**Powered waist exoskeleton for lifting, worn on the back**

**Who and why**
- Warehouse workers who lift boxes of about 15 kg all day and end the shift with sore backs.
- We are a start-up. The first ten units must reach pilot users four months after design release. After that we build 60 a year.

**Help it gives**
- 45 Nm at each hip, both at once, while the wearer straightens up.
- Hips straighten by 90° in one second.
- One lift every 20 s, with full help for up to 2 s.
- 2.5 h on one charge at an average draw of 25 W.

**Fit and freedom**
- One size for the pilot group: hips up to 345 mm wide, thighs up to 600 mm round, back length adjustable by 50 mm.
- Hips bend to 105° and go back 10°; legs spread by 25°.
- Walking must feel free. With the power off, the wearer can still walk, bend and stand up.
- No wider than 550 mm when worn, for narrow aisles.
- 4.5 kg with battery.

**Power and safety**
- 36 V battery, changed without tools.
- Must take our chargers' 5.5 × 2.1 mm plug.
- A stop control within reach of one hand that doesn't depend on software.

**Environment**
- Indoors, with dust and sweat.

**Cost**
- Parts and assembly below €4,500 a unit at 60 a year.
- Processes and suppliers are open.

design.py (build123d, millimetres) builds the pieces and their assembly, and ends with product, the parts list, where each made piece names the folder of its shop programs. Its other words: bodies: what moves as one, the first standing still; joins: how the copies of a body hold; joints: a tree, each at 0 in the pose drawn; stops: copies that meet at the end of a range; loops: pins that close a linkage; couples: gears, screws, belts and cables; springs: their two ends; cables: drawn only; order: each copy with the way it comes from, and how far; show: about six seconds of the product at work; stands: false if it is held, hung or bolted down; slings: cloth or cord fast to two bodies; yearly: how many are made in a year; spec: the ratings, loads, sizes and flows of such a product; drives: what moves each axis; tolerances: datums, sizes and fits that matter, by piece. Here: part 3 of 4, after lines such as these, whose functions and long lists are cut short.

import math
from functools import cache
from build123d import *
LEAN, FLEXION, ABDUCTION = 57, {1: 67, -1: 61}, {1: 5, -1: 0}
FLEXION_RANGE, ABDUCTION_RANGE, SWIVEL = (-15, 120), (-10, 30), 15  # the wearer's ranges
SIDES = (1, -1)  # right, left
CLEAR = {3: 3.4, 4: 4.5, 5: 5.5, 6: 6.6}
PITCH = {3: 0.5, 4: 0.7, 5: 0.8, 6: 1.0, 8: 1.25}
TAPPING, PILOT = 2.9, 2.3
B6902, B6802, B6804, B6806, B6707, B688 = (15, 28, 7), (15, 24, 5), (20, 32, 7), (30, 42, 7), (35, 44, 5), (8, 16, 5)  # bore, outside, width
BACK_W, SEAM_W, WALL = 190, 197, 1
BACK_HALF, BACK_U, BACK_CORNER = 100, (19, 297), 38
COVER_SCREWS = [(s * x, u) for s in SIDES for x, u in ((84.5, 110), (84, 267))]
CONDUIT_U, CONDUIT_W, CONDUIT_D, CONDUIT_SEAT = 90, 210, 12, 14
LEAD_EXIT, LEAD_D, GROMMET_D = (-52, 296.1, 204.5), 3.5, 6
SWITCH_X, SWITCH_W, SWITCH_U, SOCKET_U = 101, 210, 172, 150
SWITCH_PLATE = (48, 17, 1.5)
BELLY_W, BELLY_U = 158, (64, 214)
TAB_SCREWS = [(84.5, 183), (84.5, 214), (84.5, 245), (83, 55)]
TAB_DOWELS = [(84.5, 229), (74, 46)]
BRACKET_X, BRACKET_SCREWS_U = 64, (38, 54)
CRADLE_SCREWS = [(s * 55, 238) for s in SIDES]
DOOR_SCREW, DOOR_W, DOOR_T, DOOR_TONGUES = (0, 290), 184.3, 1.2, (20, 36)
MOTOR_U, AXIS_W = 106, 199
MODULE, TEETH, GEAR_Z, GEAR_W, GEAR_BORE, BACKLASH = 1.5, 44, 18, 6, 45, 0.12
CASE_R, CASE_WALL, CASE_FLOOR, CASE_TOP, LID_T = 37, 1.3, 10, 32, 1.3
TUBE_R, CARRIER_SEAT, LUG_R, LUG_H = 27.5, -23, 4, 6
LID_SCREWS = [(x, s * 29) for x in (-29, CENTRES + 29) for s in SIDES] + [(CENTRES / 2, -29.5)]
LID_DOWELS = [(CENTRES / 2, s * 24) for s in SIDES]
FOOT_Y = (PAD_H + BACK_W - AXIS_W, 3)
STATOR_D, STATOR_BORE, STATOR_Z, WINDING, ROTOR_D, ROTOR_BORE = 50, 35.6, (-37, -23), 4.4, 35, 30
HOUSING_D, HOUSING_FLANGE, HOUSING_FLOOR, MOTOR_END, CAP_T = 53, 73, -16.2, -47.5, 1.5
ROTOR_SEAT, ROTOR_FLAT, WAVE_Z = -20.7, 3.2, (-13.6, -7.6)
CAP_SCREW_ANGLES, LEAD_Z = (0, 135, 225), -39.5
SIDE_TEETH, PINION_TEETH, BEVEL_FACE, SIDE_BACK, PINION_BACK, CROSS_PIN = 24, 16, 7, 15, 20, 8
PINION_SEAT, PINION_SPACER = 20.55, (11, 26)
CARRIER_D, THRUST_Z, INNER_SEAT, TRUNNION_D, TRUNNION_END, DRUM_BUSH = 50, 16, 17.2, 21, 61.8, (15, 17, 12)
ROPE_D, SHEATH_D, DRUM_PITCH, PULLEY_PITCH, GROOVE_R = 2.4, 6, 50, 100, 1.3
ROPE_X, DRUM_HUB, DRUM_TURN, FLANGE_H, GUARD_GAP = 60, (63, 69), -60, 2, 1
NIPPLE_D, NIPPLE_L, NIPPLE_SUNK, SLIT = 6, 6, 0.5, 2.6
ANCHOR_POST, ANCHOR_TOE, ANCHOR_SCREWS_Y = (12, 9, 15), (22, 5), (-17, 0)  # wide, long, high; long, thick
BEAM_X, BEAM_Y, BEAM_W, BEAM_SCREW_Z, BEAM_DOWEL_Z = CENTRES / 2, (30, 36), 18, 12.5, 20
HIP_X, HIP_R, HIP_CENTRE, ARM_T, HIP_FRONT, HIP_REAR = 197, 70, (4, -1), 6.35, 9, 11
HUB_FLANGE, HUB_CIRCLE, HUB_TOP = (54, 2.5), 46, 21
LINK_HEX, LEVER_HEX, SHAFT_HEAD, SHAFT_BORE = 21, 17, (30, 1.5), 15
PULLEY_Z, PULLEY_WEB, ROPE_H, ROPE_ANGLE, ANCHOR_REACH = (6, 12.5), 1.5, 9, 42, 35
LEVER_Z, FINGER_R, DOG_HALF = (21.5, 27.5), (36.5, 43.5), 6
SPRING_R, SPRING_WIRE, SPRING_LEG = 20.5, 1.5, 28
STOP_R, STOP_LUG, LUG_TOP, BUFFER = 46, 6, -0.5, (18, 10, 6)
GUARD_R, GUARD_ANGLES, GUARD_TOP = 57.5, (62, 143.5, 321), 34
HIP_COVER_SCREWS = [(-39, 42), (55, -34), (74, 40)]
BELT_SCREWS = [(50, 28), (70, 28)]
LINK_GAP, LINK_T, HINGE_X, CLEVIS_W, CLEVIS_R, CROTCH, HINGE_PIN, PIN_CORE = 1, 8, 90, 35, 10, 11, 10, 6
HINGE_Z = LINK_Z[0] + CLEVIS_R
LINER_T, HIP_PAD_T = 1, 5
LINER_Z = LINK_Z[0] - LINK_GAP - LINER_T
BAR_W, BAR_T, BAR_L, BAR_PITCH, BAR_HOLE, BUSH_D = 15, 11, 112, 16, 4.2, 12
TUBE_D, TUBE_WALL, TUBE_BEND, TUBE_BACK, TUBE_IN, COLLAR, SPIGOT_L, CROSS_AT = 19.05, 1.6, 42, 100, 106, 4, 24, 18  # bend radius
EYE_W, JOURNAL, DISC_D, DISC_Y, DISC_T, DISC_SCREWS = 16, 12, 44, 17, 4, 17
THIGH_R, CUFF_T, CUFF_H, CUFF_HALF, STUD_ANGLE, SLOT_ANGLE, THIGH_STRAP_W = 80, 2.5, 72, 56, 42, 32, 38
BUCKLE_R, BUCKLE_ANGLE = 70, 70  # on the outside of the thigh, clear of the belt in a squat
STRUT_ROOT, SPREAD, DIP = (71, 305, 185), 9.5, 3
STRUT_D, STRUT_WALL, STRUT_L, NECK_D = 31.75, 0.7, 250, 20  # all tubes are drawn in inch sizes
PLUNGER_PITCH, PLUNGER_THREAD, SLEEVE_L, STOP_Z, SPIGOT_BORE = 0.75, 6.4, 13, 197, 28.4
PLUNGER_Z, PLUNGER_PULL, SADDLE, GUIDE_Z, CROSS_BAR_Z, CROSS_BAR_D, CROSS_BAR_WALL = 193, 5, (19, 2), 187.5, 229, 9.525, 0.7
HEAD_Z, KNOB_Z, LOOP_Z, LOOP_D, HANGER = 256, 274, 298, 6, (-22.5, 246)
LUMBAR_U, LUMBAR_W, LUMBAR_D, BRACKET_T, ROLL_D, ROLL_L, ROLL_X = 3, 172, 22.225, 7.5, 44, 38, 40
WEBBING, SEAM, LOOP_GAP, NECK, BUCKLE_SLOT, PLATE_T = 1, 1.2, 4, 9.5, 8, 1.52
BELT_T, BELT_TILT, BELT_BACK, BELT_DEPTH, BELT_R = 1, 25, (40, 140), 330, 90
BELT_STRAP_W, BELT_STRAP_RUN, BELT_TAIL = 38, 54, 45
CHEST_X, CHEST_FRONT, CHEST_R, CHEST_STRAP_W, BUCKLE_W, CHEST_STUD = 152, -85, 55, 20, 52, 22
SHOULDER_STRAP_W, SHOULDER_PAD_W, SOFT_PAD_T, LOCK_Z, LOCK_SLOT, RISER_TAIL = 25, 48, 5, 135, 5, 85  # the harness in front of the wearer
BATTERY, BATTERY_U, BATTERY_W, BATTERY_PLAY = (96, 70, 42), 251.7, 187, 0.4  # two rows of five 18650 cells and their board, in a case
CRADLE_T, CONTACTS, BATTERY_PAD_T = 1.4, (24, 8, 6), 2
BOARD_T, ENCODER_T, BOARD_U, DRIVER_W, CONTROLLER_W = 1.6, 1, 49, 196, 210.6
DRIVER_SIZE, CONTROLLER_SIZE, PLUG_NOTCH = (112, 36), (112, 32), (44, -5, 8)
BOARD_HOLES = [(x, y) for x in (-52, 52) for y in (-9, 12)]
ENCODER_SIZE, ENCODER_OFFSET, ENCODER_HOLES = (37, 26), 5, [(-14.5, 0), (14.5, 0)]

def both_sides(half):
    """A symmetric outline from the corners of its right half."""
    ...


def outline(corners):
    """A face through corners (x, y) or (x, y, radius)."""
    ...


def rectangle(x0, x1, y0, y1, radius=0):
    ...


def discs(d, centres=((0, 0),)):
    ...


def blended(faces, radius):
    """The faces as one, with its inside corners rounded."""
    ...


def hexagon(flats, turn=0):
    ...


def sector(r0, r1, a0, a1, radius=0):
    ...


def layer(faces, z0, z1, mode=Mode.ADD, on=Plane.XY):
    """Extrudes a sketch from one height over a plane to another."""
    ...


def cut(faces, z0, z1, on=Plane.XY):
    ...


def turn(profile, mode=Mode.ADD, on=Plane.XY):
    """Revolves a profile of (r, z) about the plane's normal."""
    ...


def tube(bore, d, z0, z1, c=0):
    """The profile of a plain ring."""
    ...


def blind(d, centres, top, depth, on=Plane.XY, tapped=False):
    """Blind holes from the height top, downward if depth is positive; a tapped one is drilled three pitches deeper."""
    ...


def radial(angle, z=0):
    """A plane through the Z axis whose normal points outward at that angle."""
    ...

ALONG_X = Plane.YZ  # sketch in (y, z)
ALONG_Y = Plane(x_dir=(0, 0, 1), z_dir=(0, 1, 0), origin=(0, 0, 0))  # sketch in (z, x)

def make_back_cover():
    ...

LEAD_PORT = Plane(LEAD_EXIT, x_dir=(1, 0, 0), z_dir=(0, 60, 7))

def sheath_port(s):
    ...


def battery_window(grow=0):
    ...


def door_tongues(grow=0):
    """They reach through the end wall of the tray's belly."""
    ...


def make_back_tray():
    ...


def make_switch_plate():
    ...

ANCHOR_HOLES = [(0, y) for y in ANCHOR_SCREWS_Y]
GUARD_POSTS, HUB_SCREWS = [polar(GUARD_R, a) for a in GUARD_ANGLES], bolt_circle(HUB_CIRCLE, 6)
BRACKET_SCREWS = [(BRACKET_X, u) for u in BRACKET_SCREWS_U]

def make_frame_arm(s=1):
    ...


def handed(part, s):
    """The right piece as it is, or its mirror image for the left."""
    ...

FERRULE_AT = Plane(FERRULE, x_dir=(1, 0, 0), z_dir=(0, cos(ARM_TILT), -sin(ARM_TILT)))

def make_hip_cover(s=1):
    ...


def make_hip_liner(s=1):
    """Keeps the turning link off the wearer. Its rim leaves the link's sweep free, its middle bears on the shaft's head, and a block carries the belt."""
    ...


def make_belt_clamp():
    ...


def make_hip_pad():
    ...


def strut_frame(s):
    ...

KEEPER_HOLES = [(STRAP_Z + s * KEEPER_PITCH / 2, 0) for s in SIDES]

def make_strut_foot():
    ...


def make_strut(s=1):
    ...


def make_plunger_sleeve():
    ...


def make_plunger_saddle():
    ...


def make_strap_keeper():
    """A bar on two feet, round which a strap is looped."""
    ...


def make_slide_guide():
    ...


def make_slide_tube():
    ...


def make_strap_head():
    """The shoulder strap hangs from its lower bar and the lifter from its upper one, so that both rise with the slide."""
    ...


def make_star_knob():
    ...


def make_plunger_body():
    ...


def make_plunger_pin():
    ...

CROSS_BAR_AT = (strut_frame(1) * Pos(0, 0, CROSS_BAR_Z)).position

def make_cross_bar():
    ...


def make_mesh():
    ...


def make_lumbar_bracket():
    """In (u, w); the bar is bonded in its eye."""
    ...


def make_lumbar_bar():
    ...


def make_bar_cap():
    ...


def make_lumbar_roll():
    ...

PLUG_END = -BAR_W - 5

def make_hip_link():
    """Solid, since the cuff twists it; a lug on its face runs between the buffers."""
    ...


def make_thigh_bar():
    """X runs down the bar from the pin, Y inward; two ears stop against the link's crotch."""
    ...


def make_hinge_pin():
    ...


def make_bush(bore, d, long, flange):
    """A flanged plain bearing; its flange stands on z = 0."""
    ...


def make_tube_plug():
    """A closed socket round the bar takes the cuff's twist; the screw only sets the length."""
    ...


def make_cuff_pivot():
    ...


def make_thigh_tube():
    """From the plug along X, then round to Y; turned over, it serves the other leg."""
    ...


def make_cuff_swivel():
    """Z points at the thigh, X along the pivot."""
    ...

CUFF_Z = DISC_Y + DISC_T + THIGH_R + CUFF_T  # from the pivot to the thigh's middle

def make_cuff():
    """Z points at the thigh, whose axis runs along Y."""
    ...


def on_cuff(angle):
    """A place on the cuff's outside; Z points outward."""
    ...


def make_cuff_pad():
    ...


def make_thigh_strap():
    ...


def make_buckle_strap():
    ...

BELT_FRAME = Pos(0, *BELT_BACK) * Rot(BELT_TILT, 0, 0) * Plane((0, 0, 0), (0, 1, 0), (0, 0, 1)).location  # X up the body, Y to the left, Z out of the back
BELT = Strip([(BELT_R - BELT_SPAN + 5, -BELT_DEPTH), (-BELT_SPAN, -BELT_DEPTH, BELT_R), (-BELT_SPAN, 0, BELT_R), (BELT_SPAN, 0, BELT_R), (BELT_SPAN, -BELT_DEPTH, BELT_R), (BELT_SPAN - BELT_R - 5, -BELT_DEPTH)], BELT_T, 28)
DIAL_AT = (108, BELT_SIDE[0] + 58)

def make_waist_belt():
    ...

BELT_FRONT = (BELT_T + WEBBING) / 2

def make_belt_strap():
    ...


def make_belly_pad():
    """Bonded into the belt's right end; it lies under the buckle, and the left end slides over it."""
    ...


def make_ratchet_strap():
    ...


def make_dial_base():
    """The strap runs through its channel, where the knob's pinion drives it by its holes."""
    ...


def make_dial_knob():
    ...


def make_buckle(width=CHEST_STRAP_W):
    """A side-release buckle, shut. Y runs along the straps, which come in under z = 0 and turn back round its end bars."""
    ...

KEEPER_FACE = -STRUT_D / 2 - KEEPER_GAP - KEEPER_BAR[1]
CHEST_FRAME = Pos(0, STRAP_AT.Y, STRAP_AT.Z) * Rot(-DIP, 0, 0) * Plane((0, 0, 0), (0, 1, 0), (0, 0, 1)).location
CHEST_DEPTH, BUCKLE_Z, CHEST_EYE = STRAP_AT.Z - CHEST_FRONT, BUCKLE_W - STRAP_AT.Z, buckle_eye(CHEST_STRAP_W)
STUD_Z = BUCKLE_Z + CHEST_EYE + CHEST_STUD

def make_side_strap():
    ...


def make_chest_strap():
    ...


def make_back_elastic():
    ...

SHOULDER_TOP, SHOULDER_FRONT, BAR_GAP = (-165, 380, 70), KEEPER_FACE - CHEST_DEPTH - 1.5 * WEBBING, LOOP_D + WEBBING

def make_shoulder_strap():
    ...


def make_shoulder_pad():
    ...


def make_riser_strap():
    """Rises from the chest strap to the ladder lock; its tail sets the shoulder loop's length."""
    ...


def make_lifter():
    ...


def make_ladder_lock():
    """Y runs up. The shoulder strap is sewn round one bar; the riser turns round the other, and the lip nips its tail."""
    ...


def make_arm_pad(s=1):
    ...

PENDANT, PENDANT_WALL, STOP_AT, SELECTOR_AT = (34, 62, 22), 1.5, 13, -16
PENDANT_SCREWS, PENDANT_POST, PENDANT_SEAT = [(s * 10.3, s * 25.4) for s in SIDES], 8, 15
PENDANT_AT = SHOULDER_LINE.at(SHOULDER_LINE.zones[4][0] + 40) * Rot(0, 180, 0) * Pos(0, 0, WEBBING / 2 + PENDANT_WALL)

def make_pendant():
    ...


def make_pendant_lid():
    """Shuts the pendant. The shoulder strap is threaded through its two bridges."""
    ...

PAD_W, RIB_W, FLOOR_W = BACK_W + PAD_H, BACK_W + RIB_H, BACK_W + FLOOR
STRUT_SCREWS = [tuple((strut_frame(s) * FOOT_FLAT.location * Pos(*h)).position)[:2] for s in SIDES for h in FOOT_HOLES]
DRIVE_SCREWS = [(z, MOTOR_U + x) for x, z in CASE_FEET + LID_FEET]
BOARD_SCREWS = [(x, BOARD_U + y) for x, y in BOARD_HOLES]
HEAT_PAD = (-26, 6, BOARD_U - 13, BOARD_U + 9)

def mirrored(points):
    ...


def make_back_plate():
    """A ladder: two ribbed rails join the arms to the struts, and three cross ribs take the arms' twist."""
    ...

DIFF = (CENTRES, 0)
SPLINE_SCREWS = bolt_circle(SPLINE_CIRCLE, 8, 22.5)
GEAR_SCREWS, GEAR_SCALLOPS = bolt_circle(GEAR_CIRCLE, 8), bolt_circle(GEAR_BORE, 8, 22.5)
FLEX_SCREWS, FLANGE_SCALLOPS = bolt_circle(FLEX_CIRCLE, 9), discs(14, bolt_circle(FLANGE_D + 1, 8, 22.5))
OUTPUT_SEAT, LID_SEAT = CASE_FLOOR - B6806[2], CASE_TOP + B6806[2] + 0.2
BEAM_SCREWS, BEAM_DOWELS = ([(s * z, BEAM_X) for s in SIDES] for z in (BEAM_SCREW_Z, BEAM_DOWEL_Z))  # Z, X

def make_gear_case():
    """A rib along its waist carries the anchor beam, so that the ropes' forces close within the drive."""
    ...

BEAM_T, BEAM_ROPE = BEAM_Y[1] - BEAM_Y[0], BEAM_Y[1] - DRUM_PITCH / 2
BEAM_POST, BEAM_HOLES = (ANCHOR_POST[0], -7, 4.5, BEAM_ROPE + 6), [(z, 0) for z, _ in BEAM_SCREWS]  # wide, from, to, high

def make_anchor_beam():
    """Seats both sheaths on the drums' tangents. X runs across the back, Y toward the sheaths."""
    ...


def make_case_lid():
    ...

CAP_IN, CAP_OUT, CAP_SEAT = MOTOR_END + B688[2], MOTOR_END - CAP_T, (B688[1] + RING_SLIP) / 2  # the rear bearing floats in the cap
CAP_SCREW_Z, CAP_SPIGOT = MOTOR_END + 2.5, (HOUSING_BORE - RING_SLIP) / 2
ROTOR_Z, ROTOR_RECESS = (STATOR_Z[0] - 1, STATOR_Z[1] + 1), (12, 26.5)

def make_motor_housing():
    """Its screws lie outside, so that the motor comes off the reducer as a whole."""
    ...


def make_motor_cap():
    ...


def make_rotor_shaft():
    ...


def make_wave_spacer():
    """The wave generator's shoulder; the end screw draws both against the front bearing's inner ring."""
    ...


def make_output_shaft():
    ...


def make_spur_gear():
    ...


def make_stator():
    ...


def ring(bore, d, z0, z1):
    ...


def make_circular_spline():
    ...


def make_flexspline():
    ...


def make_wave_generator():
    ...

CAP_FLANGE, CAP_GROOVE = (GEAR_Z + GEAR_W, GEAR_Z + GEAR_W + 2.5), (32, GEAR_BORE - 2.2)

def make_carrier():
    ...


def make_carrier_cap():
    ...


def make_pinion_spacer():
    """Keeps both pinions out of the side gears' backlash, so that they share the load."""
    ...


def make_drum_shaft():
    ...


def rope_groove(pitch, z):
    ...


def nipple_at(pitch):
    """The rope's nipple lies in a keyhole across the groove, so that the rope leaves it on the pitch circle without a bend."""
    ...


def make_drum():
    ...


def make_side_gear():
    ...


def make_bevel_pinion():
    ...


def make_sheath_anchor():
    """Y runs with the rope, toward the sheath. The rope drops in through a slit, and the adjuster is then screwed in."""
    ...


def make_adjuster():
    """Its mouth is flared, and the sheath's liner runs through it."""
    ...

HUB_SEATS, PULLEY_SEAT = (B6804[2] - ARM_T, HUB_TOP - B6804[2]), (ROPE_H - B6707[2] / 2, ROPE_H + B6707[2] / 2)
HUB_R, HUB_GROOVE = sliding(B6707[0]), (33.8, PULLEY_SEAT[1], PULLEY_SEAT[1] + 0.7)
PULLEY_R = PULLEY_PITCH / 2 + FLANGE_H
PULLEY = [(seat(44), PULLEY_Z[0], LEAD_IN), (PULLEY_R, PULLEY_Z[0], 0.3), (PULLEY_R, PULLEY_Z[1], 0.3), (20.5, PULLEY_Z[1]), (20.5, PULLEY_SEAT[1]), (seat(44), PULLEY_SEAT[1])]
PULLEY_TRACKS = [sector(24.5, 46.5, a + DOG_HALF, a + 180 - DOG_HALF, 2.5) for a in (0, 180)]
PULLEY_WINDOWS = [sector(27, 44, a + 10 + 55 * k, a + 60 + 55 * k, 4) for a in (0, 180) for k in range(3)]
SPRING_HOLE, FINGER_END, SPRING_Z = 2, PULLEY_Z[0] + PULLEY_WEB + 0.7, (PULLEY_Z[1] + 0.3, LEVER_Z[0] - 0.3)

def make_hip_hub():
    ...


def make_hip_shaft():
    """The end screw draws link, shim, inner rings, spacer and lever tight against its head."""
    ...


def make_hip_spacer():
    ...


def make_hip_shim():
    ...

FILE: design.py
def make_hip_pulley():
    """Runs free on the hub. Its two spokes push the lever's fingers toward extension, and leave them when the rope is slack."""
    with BuildPart() as pulley:
        turn(PULLEY)
        rope_groove(PULLEY_PITCH, ROPE_H)
        cut(PULLEY_TRACKS, PULLEY_Z[0] + PULLEY_WEB, PULLEY_Z[1])
        cut([*PULLEY_WINDOWS, *discs(NIPPLE_D + 0.1, [nipple_at(PULLEY_PITCH)]), *discs(SPRING_HOLE, [(-SPRING_LEG, 0)])], *PULLEY_Z)
    return pulley.part


def make_hip_lever():
    r = FINGER_R[1]
    with BuildPart() as lever:
        layer(blended([outline(both_sides([(0.5, -8), (r, -5, 1), (r, 5, 1), (0.5, 8)])), *discs(26)], 8), *LEVER_Z)
        layer(discs(23), HUB_TOP, LEVER_Z[0])
        layer([sector(*FINGER_R, a - DOG_HALF, a + DOG_HALF) for a in (0, 180)], FINGER_END, LEVER_Z[0])
        cut([hexagon(LEVER_HEX), *discs(SPRING_HOLE, [(SPRING_R, 0)])], HUB_TOP, LEVER_Z[1])
    return lever.part


def make_take_up_spring(s=1):
    """Wound up between lever and pulley: it turns the pulley on toward flexion, and so keeps 3 to 7 N in the rope."""
    r, leg = SPRING_WIRE / 2, Rot(0, 0, 180 + 2 * DOG_HALF)
    with BuildPart() as spring:
        turn(tube(2 * (SPRING_R - r), 2 * (SPRING_R + r), *SPRING_Z))
        layer(discs(SPRING_WIRE - 0.05, [(SPRING_R, 0)]), SPRING_Z[1] - 1, LEVER_Z[1] - 1)
        layer(leg * rectangle(SPRING_R, SPRING_LEG + r, -r, r), SPRING_Z[0], SPRING_Z[0] + SPRING_WIRE)
        layer(leg * discs(SPRING_WIRE - 0.05, [(SPRING_LEG, 0)])[0], PULLEY_Z[0] + 1, SPRING_Z[0])
    return handed(spring.part, s)


def make_buffer():
    long, thick, high = BUFFER
    with BuildPart() as block:
        Box(long, thick, high)
    return block.part


def make_rope_guard(s=1):
    """Keeps the rope in its groove, and bridges the lever to carry the encoder."""
    r = PULLEY_R + GUARD_GAP
    with BuildPart() as guard:
        layer(sector(r, r + 1.4, GUARD_ANGLES[1] - 3, GUARD_ANGLES[2] + 3), *PULLEY_Z)
        for angle in GUARD_ANGLES:
            layer(Rot(0, 0, angle) * rectangle(r + 0.4, GUARD_R + 3, -3, 3, 2), 0, GUARD_TOP)
            layer(Rot(0, 0, angle) * rectangle(0, GUARD_R, -3, 3), GUARD_TOP - 3, GUARD_TOP)
        layer(discs(32), GUARD_TOP - 3, GUARD_TOP)
        layer(discs(6, ENCODER_HOLES), LEVER_Z[1] + 0.8, GUARD_TOP)
        cut(discs(22) + discs(PILOT, ENCODER_HOLES), 0, GUARD_TOP)
        blind(PILOT, GUARD_POSTS, 0, -11)
    return handed(guard.part, s)


def make_ferrule():
    with BuildPart() as ferrule:
        turn([(3.1, -1), (4.2, -1), (5.3, 2.4), (5.3, 3), (4.6, 3), (4.6, 4.4), (6, 4.4), (6, 9), (4.4, 16), (3.1, 16)])
    return ferrule.part


def make_conduit_grommet():
    r, bore = CONDUIT_SEAT / 2, CONDUIT_D / 2
    with BuildPart() as grommet:
        turn([(bore, -9), (r + 0.1, -9), (r + 0.1, 0), (r + 1.5, 0), (r + 1.5, 2.5, 0.8), (bore, 2.5)])
    return grommet.part


def make_lead_grommet():
    r, bore = GROMMET_D / 2, LEAD_D / 2
    with BuildPart() as grommet:
        turn([(bore, -3), (r, -3), (r + 0.7, -1.7), (r + 0.7, -1.3), (r, -1.3), (r, 0), (r + 1.2, 0), (r + 1.2, 1.5), (bore + 0.8, 8), (bore, 8)])
    return grommet.part


# ======== Electrics

def board(size, holes, offset=0, notch=None, thick=BOARD_T):
    x, low, high = size[0] / 2, offset - size[1] / 2, offset + size[1] / 2
    bay = [(x, notch[1], 1), (notch[0], notch[1], 1), (notch[0], notch[2], 1), (x, notch[2], 1)] if notch else []
    with BuildPart() as bare:
        layer(outline(both_sides([(x, low, 2), *bay, (x, high, 2)])), 0, thick)
        cut(discs(3.2, holes), 0, thick)
    return bare.part


def make_driver_board():
    return board(DRIVER_SIZE, BOARD_HOLES, notch=PLUG_NOTCH)


def make_controller_board():
    return board(CONTROLLER_SIZE, BOARD_HOLES, 2)


def make_encoder_board():
    """Thin, since the sensor reads its magnet through it."""
    return board(ENCODER_SIZE, ENCODER_HOLES, ENCODER_OFFSET, thick=ENCODER_T)


def make_heat_pad():
    with BuildPart() as pad:
        layer(rectangle(*HEAT_PAD, 2), 0, 1)
    return pad.part


CRADLE_U = CRADLE_SCREWS[0][1] - BATTERY_U


def battery_pad_blank():
    return rectangle(-38, 38, -26, 26, 8)


def make_battery_pad():
    """Presses the pack into its cradle and onto the contacts."""
    with BuildPart() as pad:
        layer(battery_pad_blank(), 0, BATTERY_PAD_T)
    return pad.part


def battery_section(side, top, low):
    wide, _, high = BATTERY
    return outline([(low, -wide / 2 - side), (high + top, -wide / 2 - side, 9 + top), (high + top, wide / 2 + side, 9 + top), (low, wide / 2 + side)])


def make_battery():
    wide, long, high = BATTERY
    with BuildPart() as pack:
        layer(rectangle(0, high, -wide / 2, wide / 2, 9), -long / 2, long / 2, on=ALONG_Y)
        layer(rectangle(-wide / 2, wide / 2, -long / 2, long / 2, 3.5), 0, high, Mode.INTERSECT)
    return pack.part


def make_battery_cradle():
    """A bridge across the pack and a spine over both its ends. The pack goes in from the wearer's side, through tray and plate."""
    (_, long, high), (wide, deep, _), foot, end = BATTERY, CONTACTS, PAD_W - BATTERY_W, BATTERY[1] / 2 + BATTERY_PLAY
    with BuildPart() as cradle:
        layer(battery_section(BATTERY_PLAY + CRADLE_T, CRADLE_T, foot), CRADLE_U - 6, CRADLE_U + 6, on=ALONG_Y)
        layer(rectangle(-CRADLE_SCREWS[0][0] - 4, CRADLE_SCREWS[0][0] + 4, CRADLE_U - 6, CRADLE_U + 6, 3), foot, foot + 2)
        layer(rectangle(-6, 6, -end - CRADLE_T, end + CRADLE_T), high - 10, high + CRADLE_T)
        layer(rectangle(-wide / 2 - 2, wide / 2 + 2, CRADLE_U - 6, CRADLE_U + 6), high, high + 5)
        cut(battery_section(BATTERY_PLAY, 0, -5), -end, end, ALONG_Y)
        cut(rectangle(-wide / 2 - 0.1, wide / 2 + 0.1, CRADLE_U - deep / 2 - 0.1, CRADLE_U + deep / 2 + 0.1), high, high + 4)
        cut(rectangle(-wide / 2 + 2, wide / 2 - 2, CRADLE_U - deep / 2 - 0.1, CRADLE_U + deep / 2 + 0.1), high, high + 5)
        cut(discs(CLEAR[3], [(x, CRADLE_U) for x, _ in CRADLE_SCREWS]), foot, foot + 2)
    return cradle.part


def make_battery_contacts():
    wide, deep, high = CONTACTS
    with BuildPart() as contacts:
        layer(rectangle(-wide / 2, wide / 2, -deep / 2, deep / 2), 0.5, 4)
        layer(discs(3, [(x, 0) for x in (-7, 0, 7)]), 0, high)
    return contacts.part


def make_battery_door():
    """Its tongues hook into the tray's belly, and a thumb screw holds its other end."""
    face, (x, u) = DOOR_W + DOOR_T, DOOR_SCREW
    with BuildPart() as door:
        layer([battery_window(DOOR_T), *discs(10, [DOOR_SCREW])], DOOR_W, BACK_W - WALL)
        cut([battery_window(), rectangle(-60, 60, BELLY_U[1], BELLY_U[1] + 7)], face, BACK_W)
        layer(door_tongues(), DOOR_W, face)
        cut(discs(CLEAR[3], [DOOR_SCREW]), DOOR_W, BACK_W)
    return door.part


# ======== Standard parts

def turned(profile):
    with BuildPart() as part:
        turn(profile)
    return part.part


@cache
def cap_screw(d, length):
    head, key = {3: (5.5, 2.5), 4: (7, 3), 5: (8.5, 4)}[d]
    with BuildPart() as screw:
        turn([(0, -length), (d / 2, -length, 0.12 * d), (d / 2, 0), (head / 2, 0), (head / 2, d, 0.1 * d), (0, d)])
        cut(hexagon(key), 0.45 * d, d)
    return screw.part


@cache
def button_screw(d, length):
    head, key = {3: (5.7, 2), 4: (7.6, 2.5), 5: (9.5, 3), 6: (10.5, 4)}[d]
    high = 0.55 * d
    with BuildPart() as screw:
        turn([(0, -length), (d / 2, -length, 0.12 * d), (d / 2, 0), (head / 2, 0), (head / 2, 0.15 * high), (0.455 * head, 0.4 * high), (0.62 * key, high), (0, high)])
        cut(hexagon(key), 0.35 * high, high)
    return screw.part


@cache
def tapping_screw(length):
    return turned([(0, -length), (0.3, -length), (TAPPING / 2, 2.32 - length), (TAPPING / 2, 0), (2.75, 0), (2.75, 1.4), (1.8, 2.4), (0, 2.4)])


@cache
def dowel(d, length):
    return turned([(0, 0), (d / 2, 0, 0.3), (d / 2, length, 0.3), (0, length)])


@cache
def nut(d, flats, high):
    with BuildPart() as part:
        layer(hexagon(flats) - discs(d)[0], 0, high)
    return part.part


@cache
def bearing(size):
    """Its inner and its outer ring."""
    bore, outside, width = size
    r = round(bore / 2 + 0.16 * (outside - bore), 1)
    race = lambda r: [(r, 0), (r, 0.3 * width), (r + 0.8, 0.4 * width), (r + 0.8, 0.6 * width), (r, 0.7 * width), (r, width)]
    return turned([(bore / 2, 0), *race(r), (bore / 2, width)]), turned([(outside / 2, 0), *race(r + 0.05), (outside / 2, width)])


def make_rivet(grip):
    head = [(3.5, 0), (2.9, 1.2), (1.6, 2.1), (0, 2.4)]
    return turned([*[(r, -grip - z) for r, z in head[::-1]], (2, -grip), (2, 0), *head])


def make_circlip():
    with BuildPart() as clip:
        turn(tube(8, 16, 0, 1))
        cut(outline([(0, -3.3), (3, -3.3), (9, -4.6), (9, 4.6), (3, 3.3), (0, 3.3)]), 0, 1)
    return clip.part


def make_magnet_screw():
    with BuildPart() as screw:
        turn([(0, -12), (3, -12, 0.7), (3, 0), (0, 0)])
        layer(hexagon(12), 0, 4)
    return screw.part


# ======== Where everything stands

HIP_Z = 258.3
TRUNK = Pos(0, 0, HIP_Z) * Rot(90 - LEAN, 0, 0)
DRIVE = TRUNK * Plane((0, MOTOR_U, AXIS_W), (0, 1, 0), (1, 0, 0)).location
OUTPUT = DRIVE * Rot(0, 0, 180 / TEETH)
CARRIER_AT = DRIVE * Pos(*DIFF)
BELT_AT, CHEST_AT = TRUNK * BELT_FRAME, TRUNK * CHEST_FRAME
DOWN = Rot(180, 0, 0)
TO_Y, FROM_Y, TO_X = Rot(-90, 0, 0), Rot(90, 0, 0), Rot(0, 90, 0)  # turn Z to Y, to -Y and to X


def flip(s):
    return Rot(0, 0, 0) if s > 0 else DOWN


def drum(s):
    return CARRIER_AT * Rot(0, 0, DRUM_TURN) * flip(s)


def pinion(s):
    return CARRIER_AT * Rot(0, s * 90, 0) * Rot(0, 0, 180 / PINION_TEETH)


def hip(s):
    """On the left, Y is turned round."""
    return TRUNK * Plane((s * HIP_X, 0, 0), (0, 1, 0), (s, 0, 0)).location


def on_hip(points, z):
    return [hip(s) * Pos(x, s * y, z) for s in SIDES for x, y in points]


def hip_anchor(s):
    return hip(s) * Rot(0, 0, -s * ROPE_ANGLE) * Pos(-PULLEY_PITCH / 2, s * ANCHOR_REACH) * Rot(0, 0, 90 - 90 * s)


def hip_encoder(s):
    return hip(s) * Pos(0, 0, GUARD_TOP) * Rot(0, 0, 90 - 90 * s)


def ferrule(s):
    x, y, z = FERRULE_AT.origin
    return hip(s) * Plane((x, s * y, z), (1, 0, 0), (0, s * FERRULE_AT.z_dir.Y, FERRULE_AT.z_dir.Z)).location


def leg(s):
    return hip(s) * Rot(0, 0, 180 + s * FLEXION[s])


def pulley(s):
    """Its spokes lie against the lever's fingers; the nipple is on X."""
    return leg(s) * Rot(0, 0, s * 2 * DOG_HALF)


def buffers(s):
    return [hip(s) * Rot(0, 0, 180 + s * a) * Pos(STOP_R, s * way * (STOP_LUG + BUFFER[1]) / 2, -ARM_T / 2) for a, way in zip(FLEXION_RANGE, (-1, 1))]


def hinge(s):
    """Z points to the wearer's back."""
    return leg(s) * Pos(HINGE_X, 0, HINGE_Z) * Rot(s * 90, 0, 0)


def thigh(s):
    return leg(s) * Pos(HINGE_X, 0, HINGE_Z) * Rot(0, -ABDUCTION[s], 0)


def plug(s):
    """Z runs backward along the tube, X down the thigh."""
    return thigh(s) * Pos(BAR_L, -s * BAR_W / 2, 0) * Rot(s * 90, 0, 0)


def pivot(s):
    """Z runs outward along the tube, Y forward."""
    return thigh(s) * Pos(BAR_L, -s * TUBE_BACK, EYE_W / 2 - TUBE_IN) * Rot(0, 0, 90 - 90 * s)


def cuff(s):
    return thigh(s) * Plane((BAR_L, -s * TUBE_BACK, -TUBE_IN), (0, 0, 1), (0, s, 0)).location


def round_thigh(s):
    """X runs along the thigh's middle, Y to the buckle."""
    return cuff(s) * Plane((0, 0, CUFF_Z), (0, 1, 0), (1, 0, 0)).location * Rot(BUCKLE_ANGLE, 0, 0)


def strut(s):
    return TRUNK * strut_frame(s)


def plunger(s):
    return strut(s) * Pos(0, STRUT_D / 2 + SADDLE[1], PLUNGER_Z) * TO_Y


def ladder_lock(s):
    return strut(s) * Pos(0, SHOULDER_FRONT - WEBBING / 2, LOCK_Z) * FROM_Y


def conduit_port(s):
    return TRUNK * Pos(s * BACK_HALF, CONDUIT_U, CONDUIT_W) * Rot(0, s * 90, 0)


def on_back(points, w):
    return [TRUNK * Pos(x, u, w) for x, u in points]


def on_side(u, x):
    return TRUNK * Pos(x, u, SWITCH_W) * TO_X


BEAM = DRIVE * Plane((BEAM_X, BEAM_Y[1], 0), (0, 0, 1), (0, -1, 0)).location
ADJUSTERS = [BEAM * Pos(s * ROPE_X, BEAM_POST[2], BEAM_ROPE) * TO_Y for s in SIDES] + [hip_anchor(s) * Pos(0, ANCHOR_POST[1] / 2, ROPE_H) * TO_Y for s in SIDES]
MOTOR_ENCODER = DRIVE * Pos(0, 0, CAP_OUT - 0.5) * Rot(0, 0, -90) * DOWN
ENCODERS = [hip_encoder(1), hip_encoder(-1), MOTOR_ENCODER]
DRIVER, CONTROLLER = (TRUNK * Pos(0, BOARD_U, w) for w in (DRIVER_W, CONTROLLER_W))
PACK = TRUNK * Pos(0, BATTERY_U, BATTERY_W)
DIAL = BELT_AT * BELT.at(DIAL_AT[1]) * Pos(DIAL_AT[0], 0, BELT_T / 2)
STUD = CHEST_AT * Pos(0, -CHEST_X - SEAM / 2 - WEBBING, STUD_Z) * FROM_Y
LUMBAR = TRUNK * Pos(0, LUMBAR_U, LUMBAR_W) * TO_X
CROSS = TRUNK * Pos(0, CROSS_BAR_AT.Y, CROSS_BAR_AT.Z)
HANDSET = strut(-1) * PENDANT_AT

LEAD_GROMMETS = [TRUNK * LEAD_PORT.location, HANDSET * Pos(0, -PENDANT[1] / 2, 8) * FROM_Y]
WASHER_T, END_WASHER_T, LOCK_WASHER_T, PLATE_FACE, CLAMP_Z = 1.6, 2, 1.8, SWITCH_X - 1 + SWITCH_PLATE[2], LINER_Z - BELT_T - PLATE_T
CARRIER_BEARINGS = [CARRIER_AT * Pos(0, 0, CASE_TOP), CARRIER_AT * Pos(0, 0, CARRIER_SEAT - B6806[2]), DRIVE * Pos(0, 0, OUTPUT_SEAT)]
HIP_BEARINGS = [hip(s) * Pos(0, 0, z) for s in SIDES for z in (-ARM_T, HUB_SEATS[1])]
ROTOR_BEARINGS = [DRIVE * Pos(0, 0, z) for z in (ROTOR_SEAT, MOTOR_END)]
ANCHOR_SEATS = [hip_anchor(s) * Pos(*p, -ARM_T) * DOWN for s in SIDES for p in ANCHOR_HOLES]
NIPPLES = [drum(s) * Pos(*nipple_at(DRUM_PITCH), ROPE_X) for s in SIDES] + [pulley(s) * Pos(*nipple_at(PULLEY_PITCH), ROPE_H) for s in SIDES]
CUFF_RIVETS = [cuff(s) * on_cuff(end * STUD_ANGLE) * Pos(0, 0, LOOP_GAP - CUFF_T) for s in SIDES for end in SIDES]


def each(piece, places):
    return [place * piece for place in places]


def pair(piece, place):
    return each(piece, [place(s) for s in SIDES])


if __name__ == "__main__":
    assembly = Compound(children=[
        TRUNK * make_back_plate(),  # Back plate-1
        TRUNK * make_back_cover(),  # Back cover-1
        TRUNK * make_back_tray(),  # Back tray-1
        *each(tapping_screw(13), [p * DOWN for p in on_back(COVER_SCREWS, BACK_W - WALL)]),  # Back cover screw
        TRUNK * ALONG_X.offset(SWITCH_X - 1).location * make_switch_plate(),  # Switch plate-1
        on_side(SWITCH_U, PLATE_FACE) * turned([(0, -17), (4.5, -17), (4.5, -9), (6, -9), (6, 0), (7, 0), (7, 1, 0.5), (4.5, 1), (4.5, 1.8), (0, 1.8)]),  # Main switch-1
        on_side(SWITCH_U, SWITCH_X - 4.6) * nut(12, 14, 2),  # Switch nut-1
        on_side(SOCKET_U, PLATE_FACE) * turned([(0, -13), (3.25, -13), (3.25, -8), (4, -8), (4, 0), (5, 0), (5, 2), (2.8, 2), (2.8, -6), (1, -6), (1, 0), (0, 0)]),  # Charging socket-1
        on_side(SOCKET_U, SWITCH_X - 4.6) * nut(8, 10, 2),  # Socket nut-1
        *pair(make_conduit_grommet(), conduit_port),  # Conduit grommet
        *pair(ring(SHEATH_D + 0.2, SHEATH_D + 4, -4, 3), lambda s: TRUNK * sheath_port(s).location),  # Sheath sleeve
        hip(1) * make_frame_arm(1),  # Right frame arm-1
        hip(-1) * Rot(0, 0, 180) * make_frame_arm(-1),  # Left frame arm-1
        hip(1) * make_arm_pad(1),  # Right arm pad-1
        hip(-1) * Rot(0, 0, 180) * make_arm_pad(-1),  # Left arm pad-1
        *each(button_screw(5, 12), [p * DOWN for p in on_back(mirrored(TAB_SCREWS), BACK_W - ARM_T)]),  # Arm screw with thread lock
        *each(dowel(4, 10), on_back(mirrored(TAB_DOWELS), PAD_W - 10)),  # Arm dowel
        *pair(make_lumbar_bracket(), lambda s: TRUNK * ALONG_X.offset(s * BRACKET_X).location),  # Lumbar bracket
        *each(button_screw(5, 20), on_back(mirrored(BRACKET_SCREWS), PAD_W)),  # Bracket screw
        LUMBAR * make_lumbar_bar(),  # Lumbar bar-1
        *pair(make_lumbar_roll(), lambda s: LUMBAR * Pos(0, 0, s * ROLL_X)),  # Lumbar roll
        *pair(make_bar_cap(), lambda s: LUMBAR * flip(s) * Pos(0, 0, BRACKET_X + BRACKET_T / 2)),  # Bar cap

        DRIVE * make_gear_case(),  # Gear case-1
        DRIVE * make_case_lid(),  # Case lid-1
        *each(cap_screw(3, 8), [DRIVE * Pos(*p, CASE_TOP + LID_T) for p in LID_SCREWS]),  # Lid screw with thread lock
        *each(dowel(3, 8), [DRIVE * Pos(*p, CASE_TOP - LUG_H) for p in LID_DOWELS]),  # Lid dowel
        *each(cap_screw(4, 12), on_back(DRIVE_SCREWS, AXIS_W + FOOT_Y[1])),  # Drive screw
        *each(bearing(B6806)[0], CARRIER_BEARINGS),  # Bearing 6806 inner
        *each(bearing(B6806)[1], CARRIER_BEARINGS),  # Bearing 6806 outer
        DRIVE * Pos(0, 0, CASE_TOP) * bearing(B6902)[0],  # Bearing 6902 inner-1
        DRIVE * Pos(0, 0, CASE_TOP) * bearing(B6902)[1],  # Bearing 6902 outer-1
        *pair(bearing(B6802)[0], lambda s: drum(s) * Pos(0, 0, INNER_SEAT)),  # Bearing 6802 inner
        *pair(bearing(B6802)[1], lambda s: drum(s) * Pos(0, 0, INNER_SEAT)),  # Bearing 6802 outer
        *pair(make_bush(*DRUM_BUSH, 23), lambda s: drum(s) * Pos(0, 0, TRUNNION_END)),  # Drum bush
        *each(bearing(B688)[0], ROTOR_BEARINGS),  # Bearing 688 inner
        *each(bearing(B688)[1], ROTOR_BEARINGS),  # Bearing 688 outer
        DRIVE * make_motor_housing(),  # Motor housing-1
        *each(cap_screw(3, 14), [DRIVE * Pos(*p, HOUSING_FLOOR) * DOWN for p in SPLINE_SCREWS]),  # Housing screw
        DRIVE * make_stator(),  # Motor stator-1
        DRIVE * ring(ROTOR_BORE, ROTOR_D, *ROTOR_Z),  # Motor rotor-1
        DRIVE * make_rotor_shaft(),  # Rotor shaft-1
        DRIVE * Pos(0, 0, CAP_OUT) * turned([(0, 0), (3, 0, 0.15), (3, 3, 0.15), (0, 3)]),  # Encoder magnet-1
        DRIVE * make_motor_cap(),  # Motor cap-1
        *each(button_screw(3, 6), [DRIVE * radial(a, CAP_SCREW_Z).offset(HOUSING_D / 2).location for a in CAP_SCREW_ANGLES]),  # Motor cap screw
        DRIVE * make_wave_spacer(),  # Wave spacer-1
        DRIVE * make_wave_generator(),  # Wave generator-1
        DRIVE * Pos(0, 0, WAVE_Z[1]) * ring(4.3, 9, 0, 0.8),  # Wave washer-1
        DRIVE * Pos(0, 0, WAVE_Z[1] + 0.8) * button_screw(4, 8),  # Wave generator screw-1
        DRIVE * make_circular_spline(),  # Circular spline-1
        OUTPUT * make_flexspline(),  # Flexspline-1
        *each(cap_screw(4, 10), [OUTPUT * Pos(*p, -3) * DOWN for p in FLEX_SCREWS]),  # Flexspline screw
        OUTPUT * make_output_shaft(),  # Output shaft-1
        *each(make_spur_gear(), [p * Pos(0, 0, GEAR_Z) for p in (OUTPUT, CARRIER_AT)]),  # Spur gear
        *each(cap_screw(3, 10), [OUTPUT * Pos(*p, CAP_FLANGE[0]) for p in GEAR_SCREWS]),  # Gear screw
        CARRIER_AT * make_carrier(),  # Carrier-1
        CARRIER_AT * make_carrier_cap(),  # Carrier cap-1
        *each(cap_screw(3, 14), [CARRIER_AT * Pos(*p, CAP_FLANGE[1]) for p in GEAR_SCREWS]),  # Carrier screw
        CARRIER_AT * TO_X * Pos(0, 0, -CARRIER_D / 2) * dowel(CROSS_PIN, CARRIER_D),  # Cross pin-1
        *pair(make_bevel_pinion(), pinion),  # Bevel pinion
        *pair(ring(8.1, 14, PINION_SEAT - 0.5, PINION_SEAT), pinion),  # Pinion washer
        CARRIER_AT * TO_X * make_pinion_spacer(),  # Pinion spacer-1
        *pair(make_side_gear(), drum),  # Side gear
        *pair(ring(18, 32, SIDE_BACK + 0.05, THRUST_Z), drum),  # Thrust washer
        *pair(make_drum_shaft(), drum),  # Drum shaft
        *pair(make_drum(), drum),  # Drum
        *pair(ring(6.4, 18, 0, WASHER_T), lambda s: drum(s) * Pos(0, 0, DRUM_HUB[1])),  # Shaft washer
        *pair(button_screw(6, 12), lambda s: drum(s) * Pos(0, 0, DRUM_HUB[1] + WASHER_T)),  # Shaft screw with thread lock
        *each(dowel(NIPPLE_D, NIPPLE_L), [p * Pos(0, 0, -NIPPLE_L / 2) for p in NIPPLES]),  # Rope nipple
        BEAM * make_anchor_beam(),  # Anchor beam-1
        *each(cap_screw(4, 12), [BEAM * Pos(*p) * DOWN for p in BEAM_HOLES]),  # Beam screw
        *each(dowel(4, 10), [BEAM * Pos(z, 0, BEAM_T - 4) for z, _ in BEAM_DOWELS]),  # Beam dowel
        *each(make_adjuster(), ADJUSTERS),  # Barrel adjuster

        *pair(make_hip_hub(), hip),  # Hip hub
        *each(button_screw(4, 8), on_hip(HUB_SCREWS, HUB_FLANGE[1])),  # Hub screw with thread lock
        *each(bearing(B6804)[0], HIP_BEARINGS),  # Bearing 6804 inner
        *each(bearing(B6804)[1], HIP_BEARINGS),  # Bearing 6804 outer
        *pair(make_sheath_anchor(), hip_anchor),  # Sheath anchor
        *each(ring(4.4, 7.6, 0, LOCK_WASHER_T), ANCHOR_SEATS),  # Anchor washer
        *each(button_screw(4, 12), [p * Pos(0, 0, LOCK_WASHER_T) for p in ANCHOR_SEATS]),  # Hip anchor screw with thread lock
        *pair(make_hip_shaft(), leg),  # Hip shaft
        *pair(make_hip_shim(), hip),  # Hip shim
        *pair(make_hip_spacer(), hip),  # Hip spacer
        *pair(make_hip_pulley(), pulley),  # Hip pulley
        *pair(bearing(B6707)[0], lambda s: hip(s) * Pos(0, 0, PULLEY_SEAT[0])),  # Bearing 6707 inner
        *pair(bearing(B6707)[1], lambda s: hip(s) * Pos(0, 0, PULLEY_SEAT[0])),  # Bearing 6707 outer
        *pair(ring(HUB_GROOVE[0], 37, HUB_GROOVE[1] + 0.03, HUB_GROOVE[2] - 0.07), hip),  # Hub retaining ring
        *pair(make_hip_lever(), leg),  # Hip lever
        *pair(ring(6.6, 22, 0, END_WASHER_T), lambda s: leg(s) * Pos(0, 0, LEVER_Z[1])),  # Lever washer
        *pair(make_magnet_screw(), lambda s: leg(s) * Pos(0, 0, LEVER_Z[1] + END_WASHER_T)),  # Magnet screw
        leg(1) * make_take_up_spring(1),  # Right return spring-1
        leg(-1) * make_take_up_spring(-1),  # Left return spring-1
        hip(1) * make_rope_guard(1),  # Right rope guard-1
        hip(-1) * make_rope_guard(-1),  # Left rope guard-1
        *each(tapping_screw(16), [p * DOWN for p in on_hip(GUARD_POSTS, -ARM_T)]),  # Guard screw
        hip(1) * make_hip_cover(1),  # Right hip cover-1
        hip(-1) * make_hip_cover(-1),  # Left hip cover-1
        *pair(make_ferrule(), ferrule),  # Sheath grommet
        hip(1) * make_hip_liner(1),  # Right hip liner-1
        hip(-1) * make_hip_liner(-1),  # Left hip liner-1
        *each(tapping_screw(19), [p * DOWN for p in on_hip(HIP_COVER_SCREWS, -ARM_T - 2)]),  # Hip cover screw
        *pair(make_hip_pad(), lambda s: hip(s) * Pos(0, 0, LINER_Z - HIP_PAD_T / 2) * flip(s)),  # Hip pad
        *pair(make_hip_link(), leg),  # Hip link
        *each(make_buffer(), buffers(1) + buffers(-1)),  # Stop buffer

        *pair(make_hinge_pin(), hinge),  # Hinge pin
        *pair(make_circlip(), lambda s: hinge(s) * Pos(0, 0, -CLEVIS_W / 2 - 1.1)),  # Hinge circlip
        *each(make_bush(HINGE_PIN, BUSH_D, 7, 18), [hinge(s) * flip(end) * Pos(0, 0, BAR_W / 2) for s in SIDES for end in SIDES]),  # Hinge bush
        *pair(make_thigh_bar(), lambda s: thigh(s) * TO_Y),  # Thigh bar
        *pair(make_tube_plug(), plug),  # Tube plug
        *pair(cap_screw(4, 30), lambda s: plug(s) * Pos(0, 0, PLUG_END) * DOWN),  # Plug screw
        *pair(make_thigh_tube(), lambda s: thigh(s) * Plane((BAR_L, -s * (BAR_W / 2 + COLLAR), 0), (0, -s, 0), (s, 0, 0)).location),  # Thigh tube
        *each(button_screw(4, 16), [p * Pos(0, 0, COLLAR + CROSS_AT) * Rot(0, -way * 90, 0) * Pos(0, 0, TUBE_D / 2) for s in SIDES for p, way in ((plug(s), 1), (pivot(s), s))]),  # Tube screw
        *pair(make_cuff_pivot(), pivot),  # Cuff pivot
        *pair(make_cuff_swivel(), cuff),  # Cuff swivel
        *pair(dowel(4, 8), lambda s: cuff(s) * Pos(0, 0, -11)),  # Swivel pin
        *pair(make_cuff(), cuff),  # Cuff
        *each(button_screw(4, 8), [cuff(s) * Pos(0, end * DISC_SCREWS, DISC_Y + DISC_T) for s in SIDES for end in SIDES]),  # Cuff screw
        *each(make_cuff_pad(), [cuff(s) * Pos(0, 0, CUFF_Z) * side * Rot(0, 0, 90) for s in SIDES for side in (Pos(), Pos(0, 0, -WEBBING) * DOWN)]),  # Cuff pad
        *pair(make_thigh_strap(), lambda s: round_thigh(s) * Rot(0, 180, 0)),  # Thigh strap
        *pair(make_buckle_strap(), round_thigh),  # Buckle strap
        *pair(make_buckle(THIGH_STRAP_W), lambda s: round_thigh(s) * Pos(0, BUCKLE_R + WEBBING / 2, 0) * TO_Y),  # Thigh buckle
        *each(make_rivet(LOOP_GAP + WEBBING), CUFF_RIVETS),  # Strap rivet

        *pair(make_strut_foot(), strut),  # Strut foot
        *each(button_screw(5, 14), on_back(STRUT_SCREWS, PAD_W)),  # Foot screw
        strut(1) * make_strut(1),  # Right strut-1
        strut(-1) * make_strut(-1),  # Left strut-1
        *pair(make_plunger_sleeve(), strut),  # Plunger sleeve
        *pair(make_slide_guide(), strut),  # Slide guide
        *pair(make_slide_tube(), strut),  # Slide tube
        *pair(button_screw(4, 6), lambda s: strut(s) * Pos(0, -STRUT_D / 2, STOP_Z) * FROM_Y),  # Slide stop screw
        *pair(make_strap_keeper(), strut),  # Strap keeper
        *each(button_screw(4, 10), [strut(s) * Pos(0, KEEPER_FACE, z) * FROM_Y for s in SIDES for z, _ in KEEPER_HOLES]),  # Keeper screw
        *pair(make_plunger_saddle(), lambda s: strut(s) * Pos(0, 0, PLUNGER_Z)),  # Plunger saddle
        *pair(make_plunger_body(), plunger),  # Index plunger body
        *pair(make_plunger_pin(), plunger),  # Index plunger pin
        *pair(make_strap_head(), strut),  # Strap head
        *pair(make_star_knob(), lambda s: strut(s) * Pos(0, 17, KNOB_Z) * TO_Y),  # Star knob
        *pair(nut(5, 8, 4.7), lambda s: strut(s) * ALONG_Y.offset(-18.2).location * Pos(KNOB_Z, 0)),  # Knob nut
        CROSS * TO_X * make_cross_bar(),  # Cross bar-1
        CROSS * Rot(-DIP, 0, 0) * make_mesh(),  # Mesh panel-1

        BELT_AT * make_waist_belt(),  # Waist belt-1
        *pair(make_belt_clamp(), lambda s: hip(s) * Pos(0, 0, CLAMP_Z + PLATE_T / 2) * flip(s)),  # Belt clamp
        *each(button_screw(4, 20), [p * DOWN for p in on_hip(BELT_SCREWS, CLAMP_Z)]),  # Belt screw
        BELT_AT * make_belly_pad(),  # Belly pad-1
        *pair(make_belt_strap(), lambda s: BELT_AT * Rot(0, 0, 90 - 90 * s)),  # Belt strap
        BELT_AT * Pos(0, 0, -BELT_DEPTH - BELT_FRONT - WEBBING / 2) * DOWN * make_buckle(BELT_STRAP_W),  # Belt buckle-1
        BELT_AT * make_ratchet_strap(),  # Ratchet strap-1
        DIAL * make_dial_base(),  # Ratchet dial base-1
        DIAL * make_dial_knob(),  # Ratchet dial knob-1
        CHEST_AT * make_side_strap(),  # Side strap-1
        STUD * make_rivet(2 * WEBBING),  # Strap stud-1
        CHEST_AT * make_chest_strap(),  # Chest strap-1
        CHEST_AT * make_back_elastic(),  # Back elastic-1
        CHEST_AT * Pos(0, -CHEST_X - WEBBING / 2, BUCKLE_Z) * FROM_Y * make_buckle(),  # Buckle-1
        *pair(make_shoulder_strap(), strut),  # Shoulder strap
        *pair(make_shoulder_pad(), strut),  # Shoulder pad
        *pair(make_ladder_lock(), ladder_lock),  # Ladder lock
        *pair(make_riser_strap(), strut),  # Riser strap
        *pair(make_lifter(), strut),  # Lifter strap
        HANDSET * make_pendant(),  # Pendant-1
        HANDSET * make_pendant_lid(),  # Pendant lid-1
        *each(tapping_screw(13), [HANDSET * Pos(*p, PENDANT_SEAT) for p in PENDANT_SCREWS]),  # Pendant screw
        HANDSET * Pos(0, STOP_AT, PENDANT[2]) * turned([(0, -19), (6.5, -19), (6.5, -9), (8, -9), (8, 0), (9.5, 0), (9.5, 3), (6, 3), (6, 8), (13, 8), (13, 13, 3), (0, 14)]),  # Stop button-1
        HANDSET * Pos(0, SELECTOR_AT, PENDANT[2]) * turned([(0, -15), (4.5, -15), (4.5, -9), (6, -9), (6, 0), (7.5, 0), (7.5, 2, 0.8), (4.5, 2), (4.5, 3.5), (0, 3.5)]),  # Assist selector-1
        HANDSET * Pos(0, STOP_AT, PENDANT[2] - 5) * nut(16, 19, 2.5),  # Stop button nut-1
        HANDSET * Pos(0, SELECTOR_AT, PENDANT[2] - 4.5) * nut(12, 14, 2),  # Switch nut-2
        *each(make_lead_grommet(), LEAD_GROMMETS),  # Lead grommet

        DRIVER * make_driver_board(),  # Driver board-1
        TRUNK * Pos(0, 0, DRIVER_W - 1) * make_heat_pad(),  # Thermal pad-1
        CONTROLLER * make_controller_board(),  # Controller board-1
        *each(ring(3.2, 6, 0, CONTROLLER_W - DRIVER_W - BOARD_T), on_back(BOARD_SCREWS, DRIVER_W + BOARD_T)),  # Board spacer
        *each(cap_screw(3, 20), on_back(BOARD_SCREWS, CONTROLLER_W + BOARD_T)),  # Board screw
        *each(make_encoder_board(), ENCODERS),  # Encoder board
        *each(tapping_screw(6.5), [e * Pos(*p, ENCODER_T) for e in ENCODERS[:2] for p in ENCODER_HOLES]),  # Hip encoder screw
        *each(ring(3.2, 7, 0, 0.5), [MOTOR_ENCODER * Pos(*p, -0.5) for p in ENCODER_HOLES]),  # Encoder washer
        *each(button_screw(3, 6), [MOTOR_ENCODER * Pos(*p, ENCODER_T) for p in ENCODER_HOLES]),  # Motor encoder screw
        PACK * make_battery(),  # Battery-1
        PACK * make_battery_cradle(),  # Battery cradle-1
        PACK * Pos(0, CRADLE_U, BATTERY[2]) * make_battery_contacts(),  # Battery contacts-1
        *each(button_screw(3, 6), on_back(CRADLE_SCREWS, PAD_W + 2)),  # Cradle screw
        TRUNK * make_battery_door(),  # Battery door-1
        TRUNK * Pos(0, BATTERY_U, DOOR_W + DOOR_T) * make_battery_pad(),  # Battery pad-1
        TRUNK * Pos(*DOOR_SCREW, DOOR_W) * DOWN * turned([(0, -12), (1.5, -12, 0.3), (1.5, 0), (3, 0), (3, 2), (6, 2, 0.3), (6, 4.5, 0.3), (0, 4.5)]),  # Door thumb screw-1
    ])


# ======== The product

def at(frame, x=0, y=0, z=0):
    return [round(v, 3) for v in (frame * Pos(x, y, z)).position]


def way(frame, x=0, y=0, z=1):
    return [round(v, 5) for v in ((frame * Pos(x, y, z)).position - frame.position).normalized()]


def no(name, *numbers):
    return [f"{name}-{k}" for k in numbers or (1,)]


def upto(name, last, first=1):
    return no(name, *range(first, last + 1))


def share(name, k, count):
    return upto(name, k * count, (k - 1) * count + 1)


def rings(size, *numbers):
    return no(f"Bearing {size} inner", *numbers) + no(f"Bearing {size} outer", *numbers)


def thread(male, d, z0, z1, pitch=None):
    return [{"male": male, "d": d, "pitch": pitch or PITCH[d], "from": [0, 0, z0], "to": [0, 0, z1]}]


NAMED = [(1, 1, "Right", "right"), (-1, 2, "Left", "left")]
AL6061, AL7075, GEAR_STEEL, PIN_STEEL, POM = "aluminium 6061-T6", "aluminium 7075-T6", "case-hardening steel 16MnCr5", "alloy steel 42CrMo4", "acetal (POM)"
BLUE, BLACK, WHITE, SILVER, DARK = "#1846cf plastic", "#1c1c1e plastic", "white paint", "aluminium", "#202022 paint"
MADE = [
    (AL7075, SILVER, "Back plate, Anchor beam, Output shaft, Carrier, Carrier cap, Drum shaft, Drum, Rotor shaft, Hip shaft, Hip lever, Hip pulley, Hip link, Thigh bar, Tube plug, Cuff pivot, Sheath anchor"),
    (AL7075, WHITE, "Right frame arm, Left frame arm, Strut foot"),
    (AL6061, SILVER, "Gear case, Case lid, Motor housing, Motor cap, Hip hub, Hip spacer, Hip shim, Wave spacer, Pinion spacer, Thigh tube, Cuff swivel, Slide tube, Plunger sleeve, Belt clamp"),
    (AL6061, WHITE, "Right strut, Left strut, Cross bar"),
    (AL6061, DARK, "Lumbar bracket, Lumbar bar"),
    (GEAR_STEEL, "steel", "Spur gear"),
    (PIN_STEEL, "nickel", "Hinge pin"),
    (POM, "white plastic", "Slide guide"),
    ("PA12", BLUE, "Back cover, Back tray, Battery door, Right hip cover, Left hip cover"),
    ("PA12", BLACK, "Switch plate, Right hip liner, Left hip liner, Right rope guard, Left rope guard, Strap head, Strap keeper, Cuff, Pendant, Pendant lid, Battery cradle"),
    ("PA12", "white plastic", "Plunger saddle"),
    ("foam", BLACK, "Hip pad, Right arm pad, Left arm pad, Cuff pad, Shoulder pad, Battery pad"),
    ("foam", "#4a4a48 plastic", "Belly pad"),
    ("fabric", BLACK, "Waist belt, Belt strap, Shoulder strap, Riser strap, Lifter strap, Thigh strap, Buckle strap"),
    ("fabric", "#453b38 plastic", "Chest strap, Side strap, Back elastic"),
    ("fabric", "#b4b4b4 plastic", "Mesh panel"),
    ("PP", "#8c8c8c plastic", "Ratchet strap"),
    ("FR4", "green", "Driver board, Controller board, Encoder board"),
]
STANDARD = {  # machine screws are class 10.9 or 12.9; all that go into metal, and the plungers, are set with medium thread lock
    "TAPPING 2.9x13": "Back cover screw, Pendant screw", "TAPPING 2.9x16": "Guard screw", "TAPPING 2.9x19": "Hip cover screw", "TAPPING 2.9x6.5": "Hip encoder screw",
    "ISO4762 M3x8": "Lid screw with thread lock", "ISO4762 M3x10": "Gear screw", "ISO4762 M3x14": "Carrier screw, Housing screw", "ISO4762 M3x20": "Board screw",
    "ISO4762 M4x10": "Flexspline screw", "ISO4762 M4x12": "Drive screw, Beam screw", "ISO4762 M4x30": "Plug screw",
    "ISO7380 M3x6": "Cradle screw, Motor cap screw, Motor encoder screw", "ISO7380 M4x6": "Slide stop screw", "ISO7380 M4x8": "Wave generator screw, Hub screw with thread lock, Cuff screw",
    "ISO7380 M4x10": "Keeper screw", "ISO7380 M4x12": "Hip anchor screw with thread lock", "ISO7380 M4x16": "Tube screw", "ISO7380 M4x20": "Belt screw",
    "ISO7380 M5x12": "Arm screw with thread lock", "ISO7380 M5x14": "Foot screw", "ISO7380 M5x20": "Bracket screw", "ISO7380 M6x12": "Shaft screw with thread lock",
    "ISO2338 3x8": "Lid dowel", "ISO2338 4x8": "Swivel pin", "ISO2338 4x10": "Arm dowel, Beam dowel",
    "ISO7089 M4": "Wave washer", "NYLON M3": "Encoder washer", "ISO4032 M5": "Knob nut", "DIN6799 8": "Hinge circlip", "JACK 5.5x2.1": "Charging socket", "RIVET 4x5": "Strap rivet", "RIVET 4x2": "Strap stud",
}
MOTOR = "frameless brushless motor 50 x 14, 36 V, 0.54 N m rated, 1.75 N m peak"
REDUCER = "strain wave gear reducer set, size 20, 100:1, short cup, 28 N m rated, 57 N m repeated peak, 95 N m momentary"
PLUNGER = "mini index plunger M8 x 0.75 for thin walls, steel pin 5 mm, spring-loaded"
RATCHET_DIAL = "ratchet dial 62 mm with pinion, pawl and pull release, for 26 mm ladder strap, flange to bond on"
B6806_NAME, B6707_NAME = "sealed ball bearing 6806-2RS, 30 x 42 x 7", "sealed ball bearing 6707-2RS, 35 x 44 x 5"
TAKE_UP_SPRING = "torsion spring, music wire 1.5, {} hand, wound up 230 degrees to 4.5 coils of 41 mm as drawn"
UNITS = {  # name: what is bought, material, finish, grams, threads
    "Motor stator": (MOTOR, "copper", "copper", 104), "Motor rotor": (MOTOR, "steel", "steel", 31),
    "Circular spline": (REDUCER, "steel", "steel", 70), "Flexspline": (REDUCER, "steel", "steel", 24), "Wave generator": (REDUCER, "steel", "steel", 46),
    "Bearing 6806 inner": (B6806_NAME, "steel", "steel", 9), "Bearing 6806 outer": (B6806_NAME, "steel", "steel", 15),
    "Bearing 6707 inner": (B6707_NAME, "steel", "steel", 6), "Bearing 6707 outer": (B6707_NAME, "steel", "steel", 9),
    "Hub retaining ring": ("light spiral retaining ring for a 35 mm shaft", "spring steel", "steel", 0.8),
    "Side gear": ("hardened bevel gear, module 1.5, 24 teeth, hexagon bore 13", "steel", "blackened steel", 31),
    "Bevel pinion": ("hardened bevel pinion, module 1.5, 16 teeth, bore 8", "steel", "blackened steel", 15),
    "Cross pin": ("hardened and ground dowel pin ISO 8734, 8 x 50", "steel", "steel", 19.7),
    "Thrust washer": ("PTFE-lined thrust washer 18 x 32 x 1", "bronze", "bronze", 4), "Pinion washer": ("shim washer DIN 988, 8 x 14 x 0.5", "steel", "steel", 0.4),
    "Shaft washer": ("large washer ISO 7093, M6", "steel", "zinc steel", 2.8), "Lever washer": ("large washer DIN 440, M6", "stainless steel", "stainless steel", 5.4),
    "Anchor washer": ("wedge-lock washer pair M4, 4.4 x 7.6 x 1.8", "steel", "zinc steel", 0.4),
    "Rope nipple": ("barrel nipple 6 x 6, swaged on 2.4 mm 7 x 19 galvanised aircraft cable of 4.4 kN", "steel", "zinc steel", 1.2),
    "Barrel adjuster": ("barrel adjuster M8 with lock nut, for 6 mm sheath", "aluminium", "aluminium", 4, thread(True, 8, 0, -10)),
    "Encoder magnet": ("encoder magnet 6 x 3, NdFeB N42SH, magnetised across its diameter", "steel", "nickel", 0.6),
    "Magnet screw": ("encoder magnet screw M6 x 12, diametric magnet in the head", "stainless steel", "stainless steel", 6, thread(True, 6, 0, -12)),
    "Right return spring": (TAKE_UP_SPRING.format("right"), "spring steel", "steel", 8.4), "Left return spring": (TAKE_UP_SPRING.format("left"), "spring steel", "steel", 8.4),
    "Sheath grommet": ("rubber strain-relief grommet for 6 mm sheath", "rubber", "black rubber", 1),
    "Conduit grommet": ("rubber sleeve grommet for 12 mm conduit", "rubber", "black rubber", 0.7),
    "Sheath sleeve": ("rubber sleeve 10 x 7 for 6 mm sheath", "rubber", "black rubber", 0.4),
    "Lead grommet": ("rubber strain-relief grommet for 3.5 mm cable", "rubber", "black rubber", 0.3),
    "Stop buffer": ("urethane buffer block 18 x 10 x 6, 95 Shore A", "TPU", "black rubber", 1.3),
    "Hinge bush": ("flanged plain bearing 10 x 12 x 7, high-load fibre-filled polymer, 150 MPa", "PPS-GF40", "#55554f plastic", 0.6),
    "Drum bush": ("flanged plain bearing 15 x 17 x 12, high-load fibre-filled polymer, 150 MPa", "PPS-GF40", "#55554f plastic", 1.2),
    "Lumbar roll": ("foam roller pad 44 x 38, bore 22", "foam", "#262626 rubber", 5), "Bar cap": ("tube end cap for 22 mm tube", "TPE", "#77777a plastic", 2),
    "Index plunger body": (PLUNGER, "steel", "#3a2a26 paint", 10, thread(True, 8, 0, -PLUNGER_THREAD, PLUNGER_PITCH)), "Index plunger pin": (PLUNGER, "steel", "#8e8e90 plastic", 8),
    "Star knob": ("star knob 28 mm with M5 x 35 stud", "PA6", BLACK, 10, thread(True, 5, -20, -35)),
    "Ratchet dial base": (RATCHET_DIAL, "PA6", BLACK, 14), "Ratchet dial knob": (RATCHET_DIAL, "PA6", BLACK, 10),
    "Buckle": ("side-release buckle for 20 mm webbing, adjustable, 600 N", POM, "#332e2c plastic", 7), "Ladder lock": ("ladder lock for 25 mm webbing, 700 N", POM, BLACK, 3.6),
    **{name: ("side-release buckle for 38 mm webbing, adjustable, 900 N", POM, BLACK, 14) for name in ("Thigh buckle", "Belt buckle")},
    "Main switch": ("latching push switch M12, 48 V 10 A", "PA6", "black plastic", 6, thread(True, 12, 0, -9, 0.75)),
    "Switch nut": ("panel nut M12 x 0.75", "brass", "steel", 1, thread(False, 12, 0, 2, 0.75)), "Socket nut": ("panel nut M8 x 1", "brass", "steel", 0.6, thread(False, 8, 0, 2, 1)),
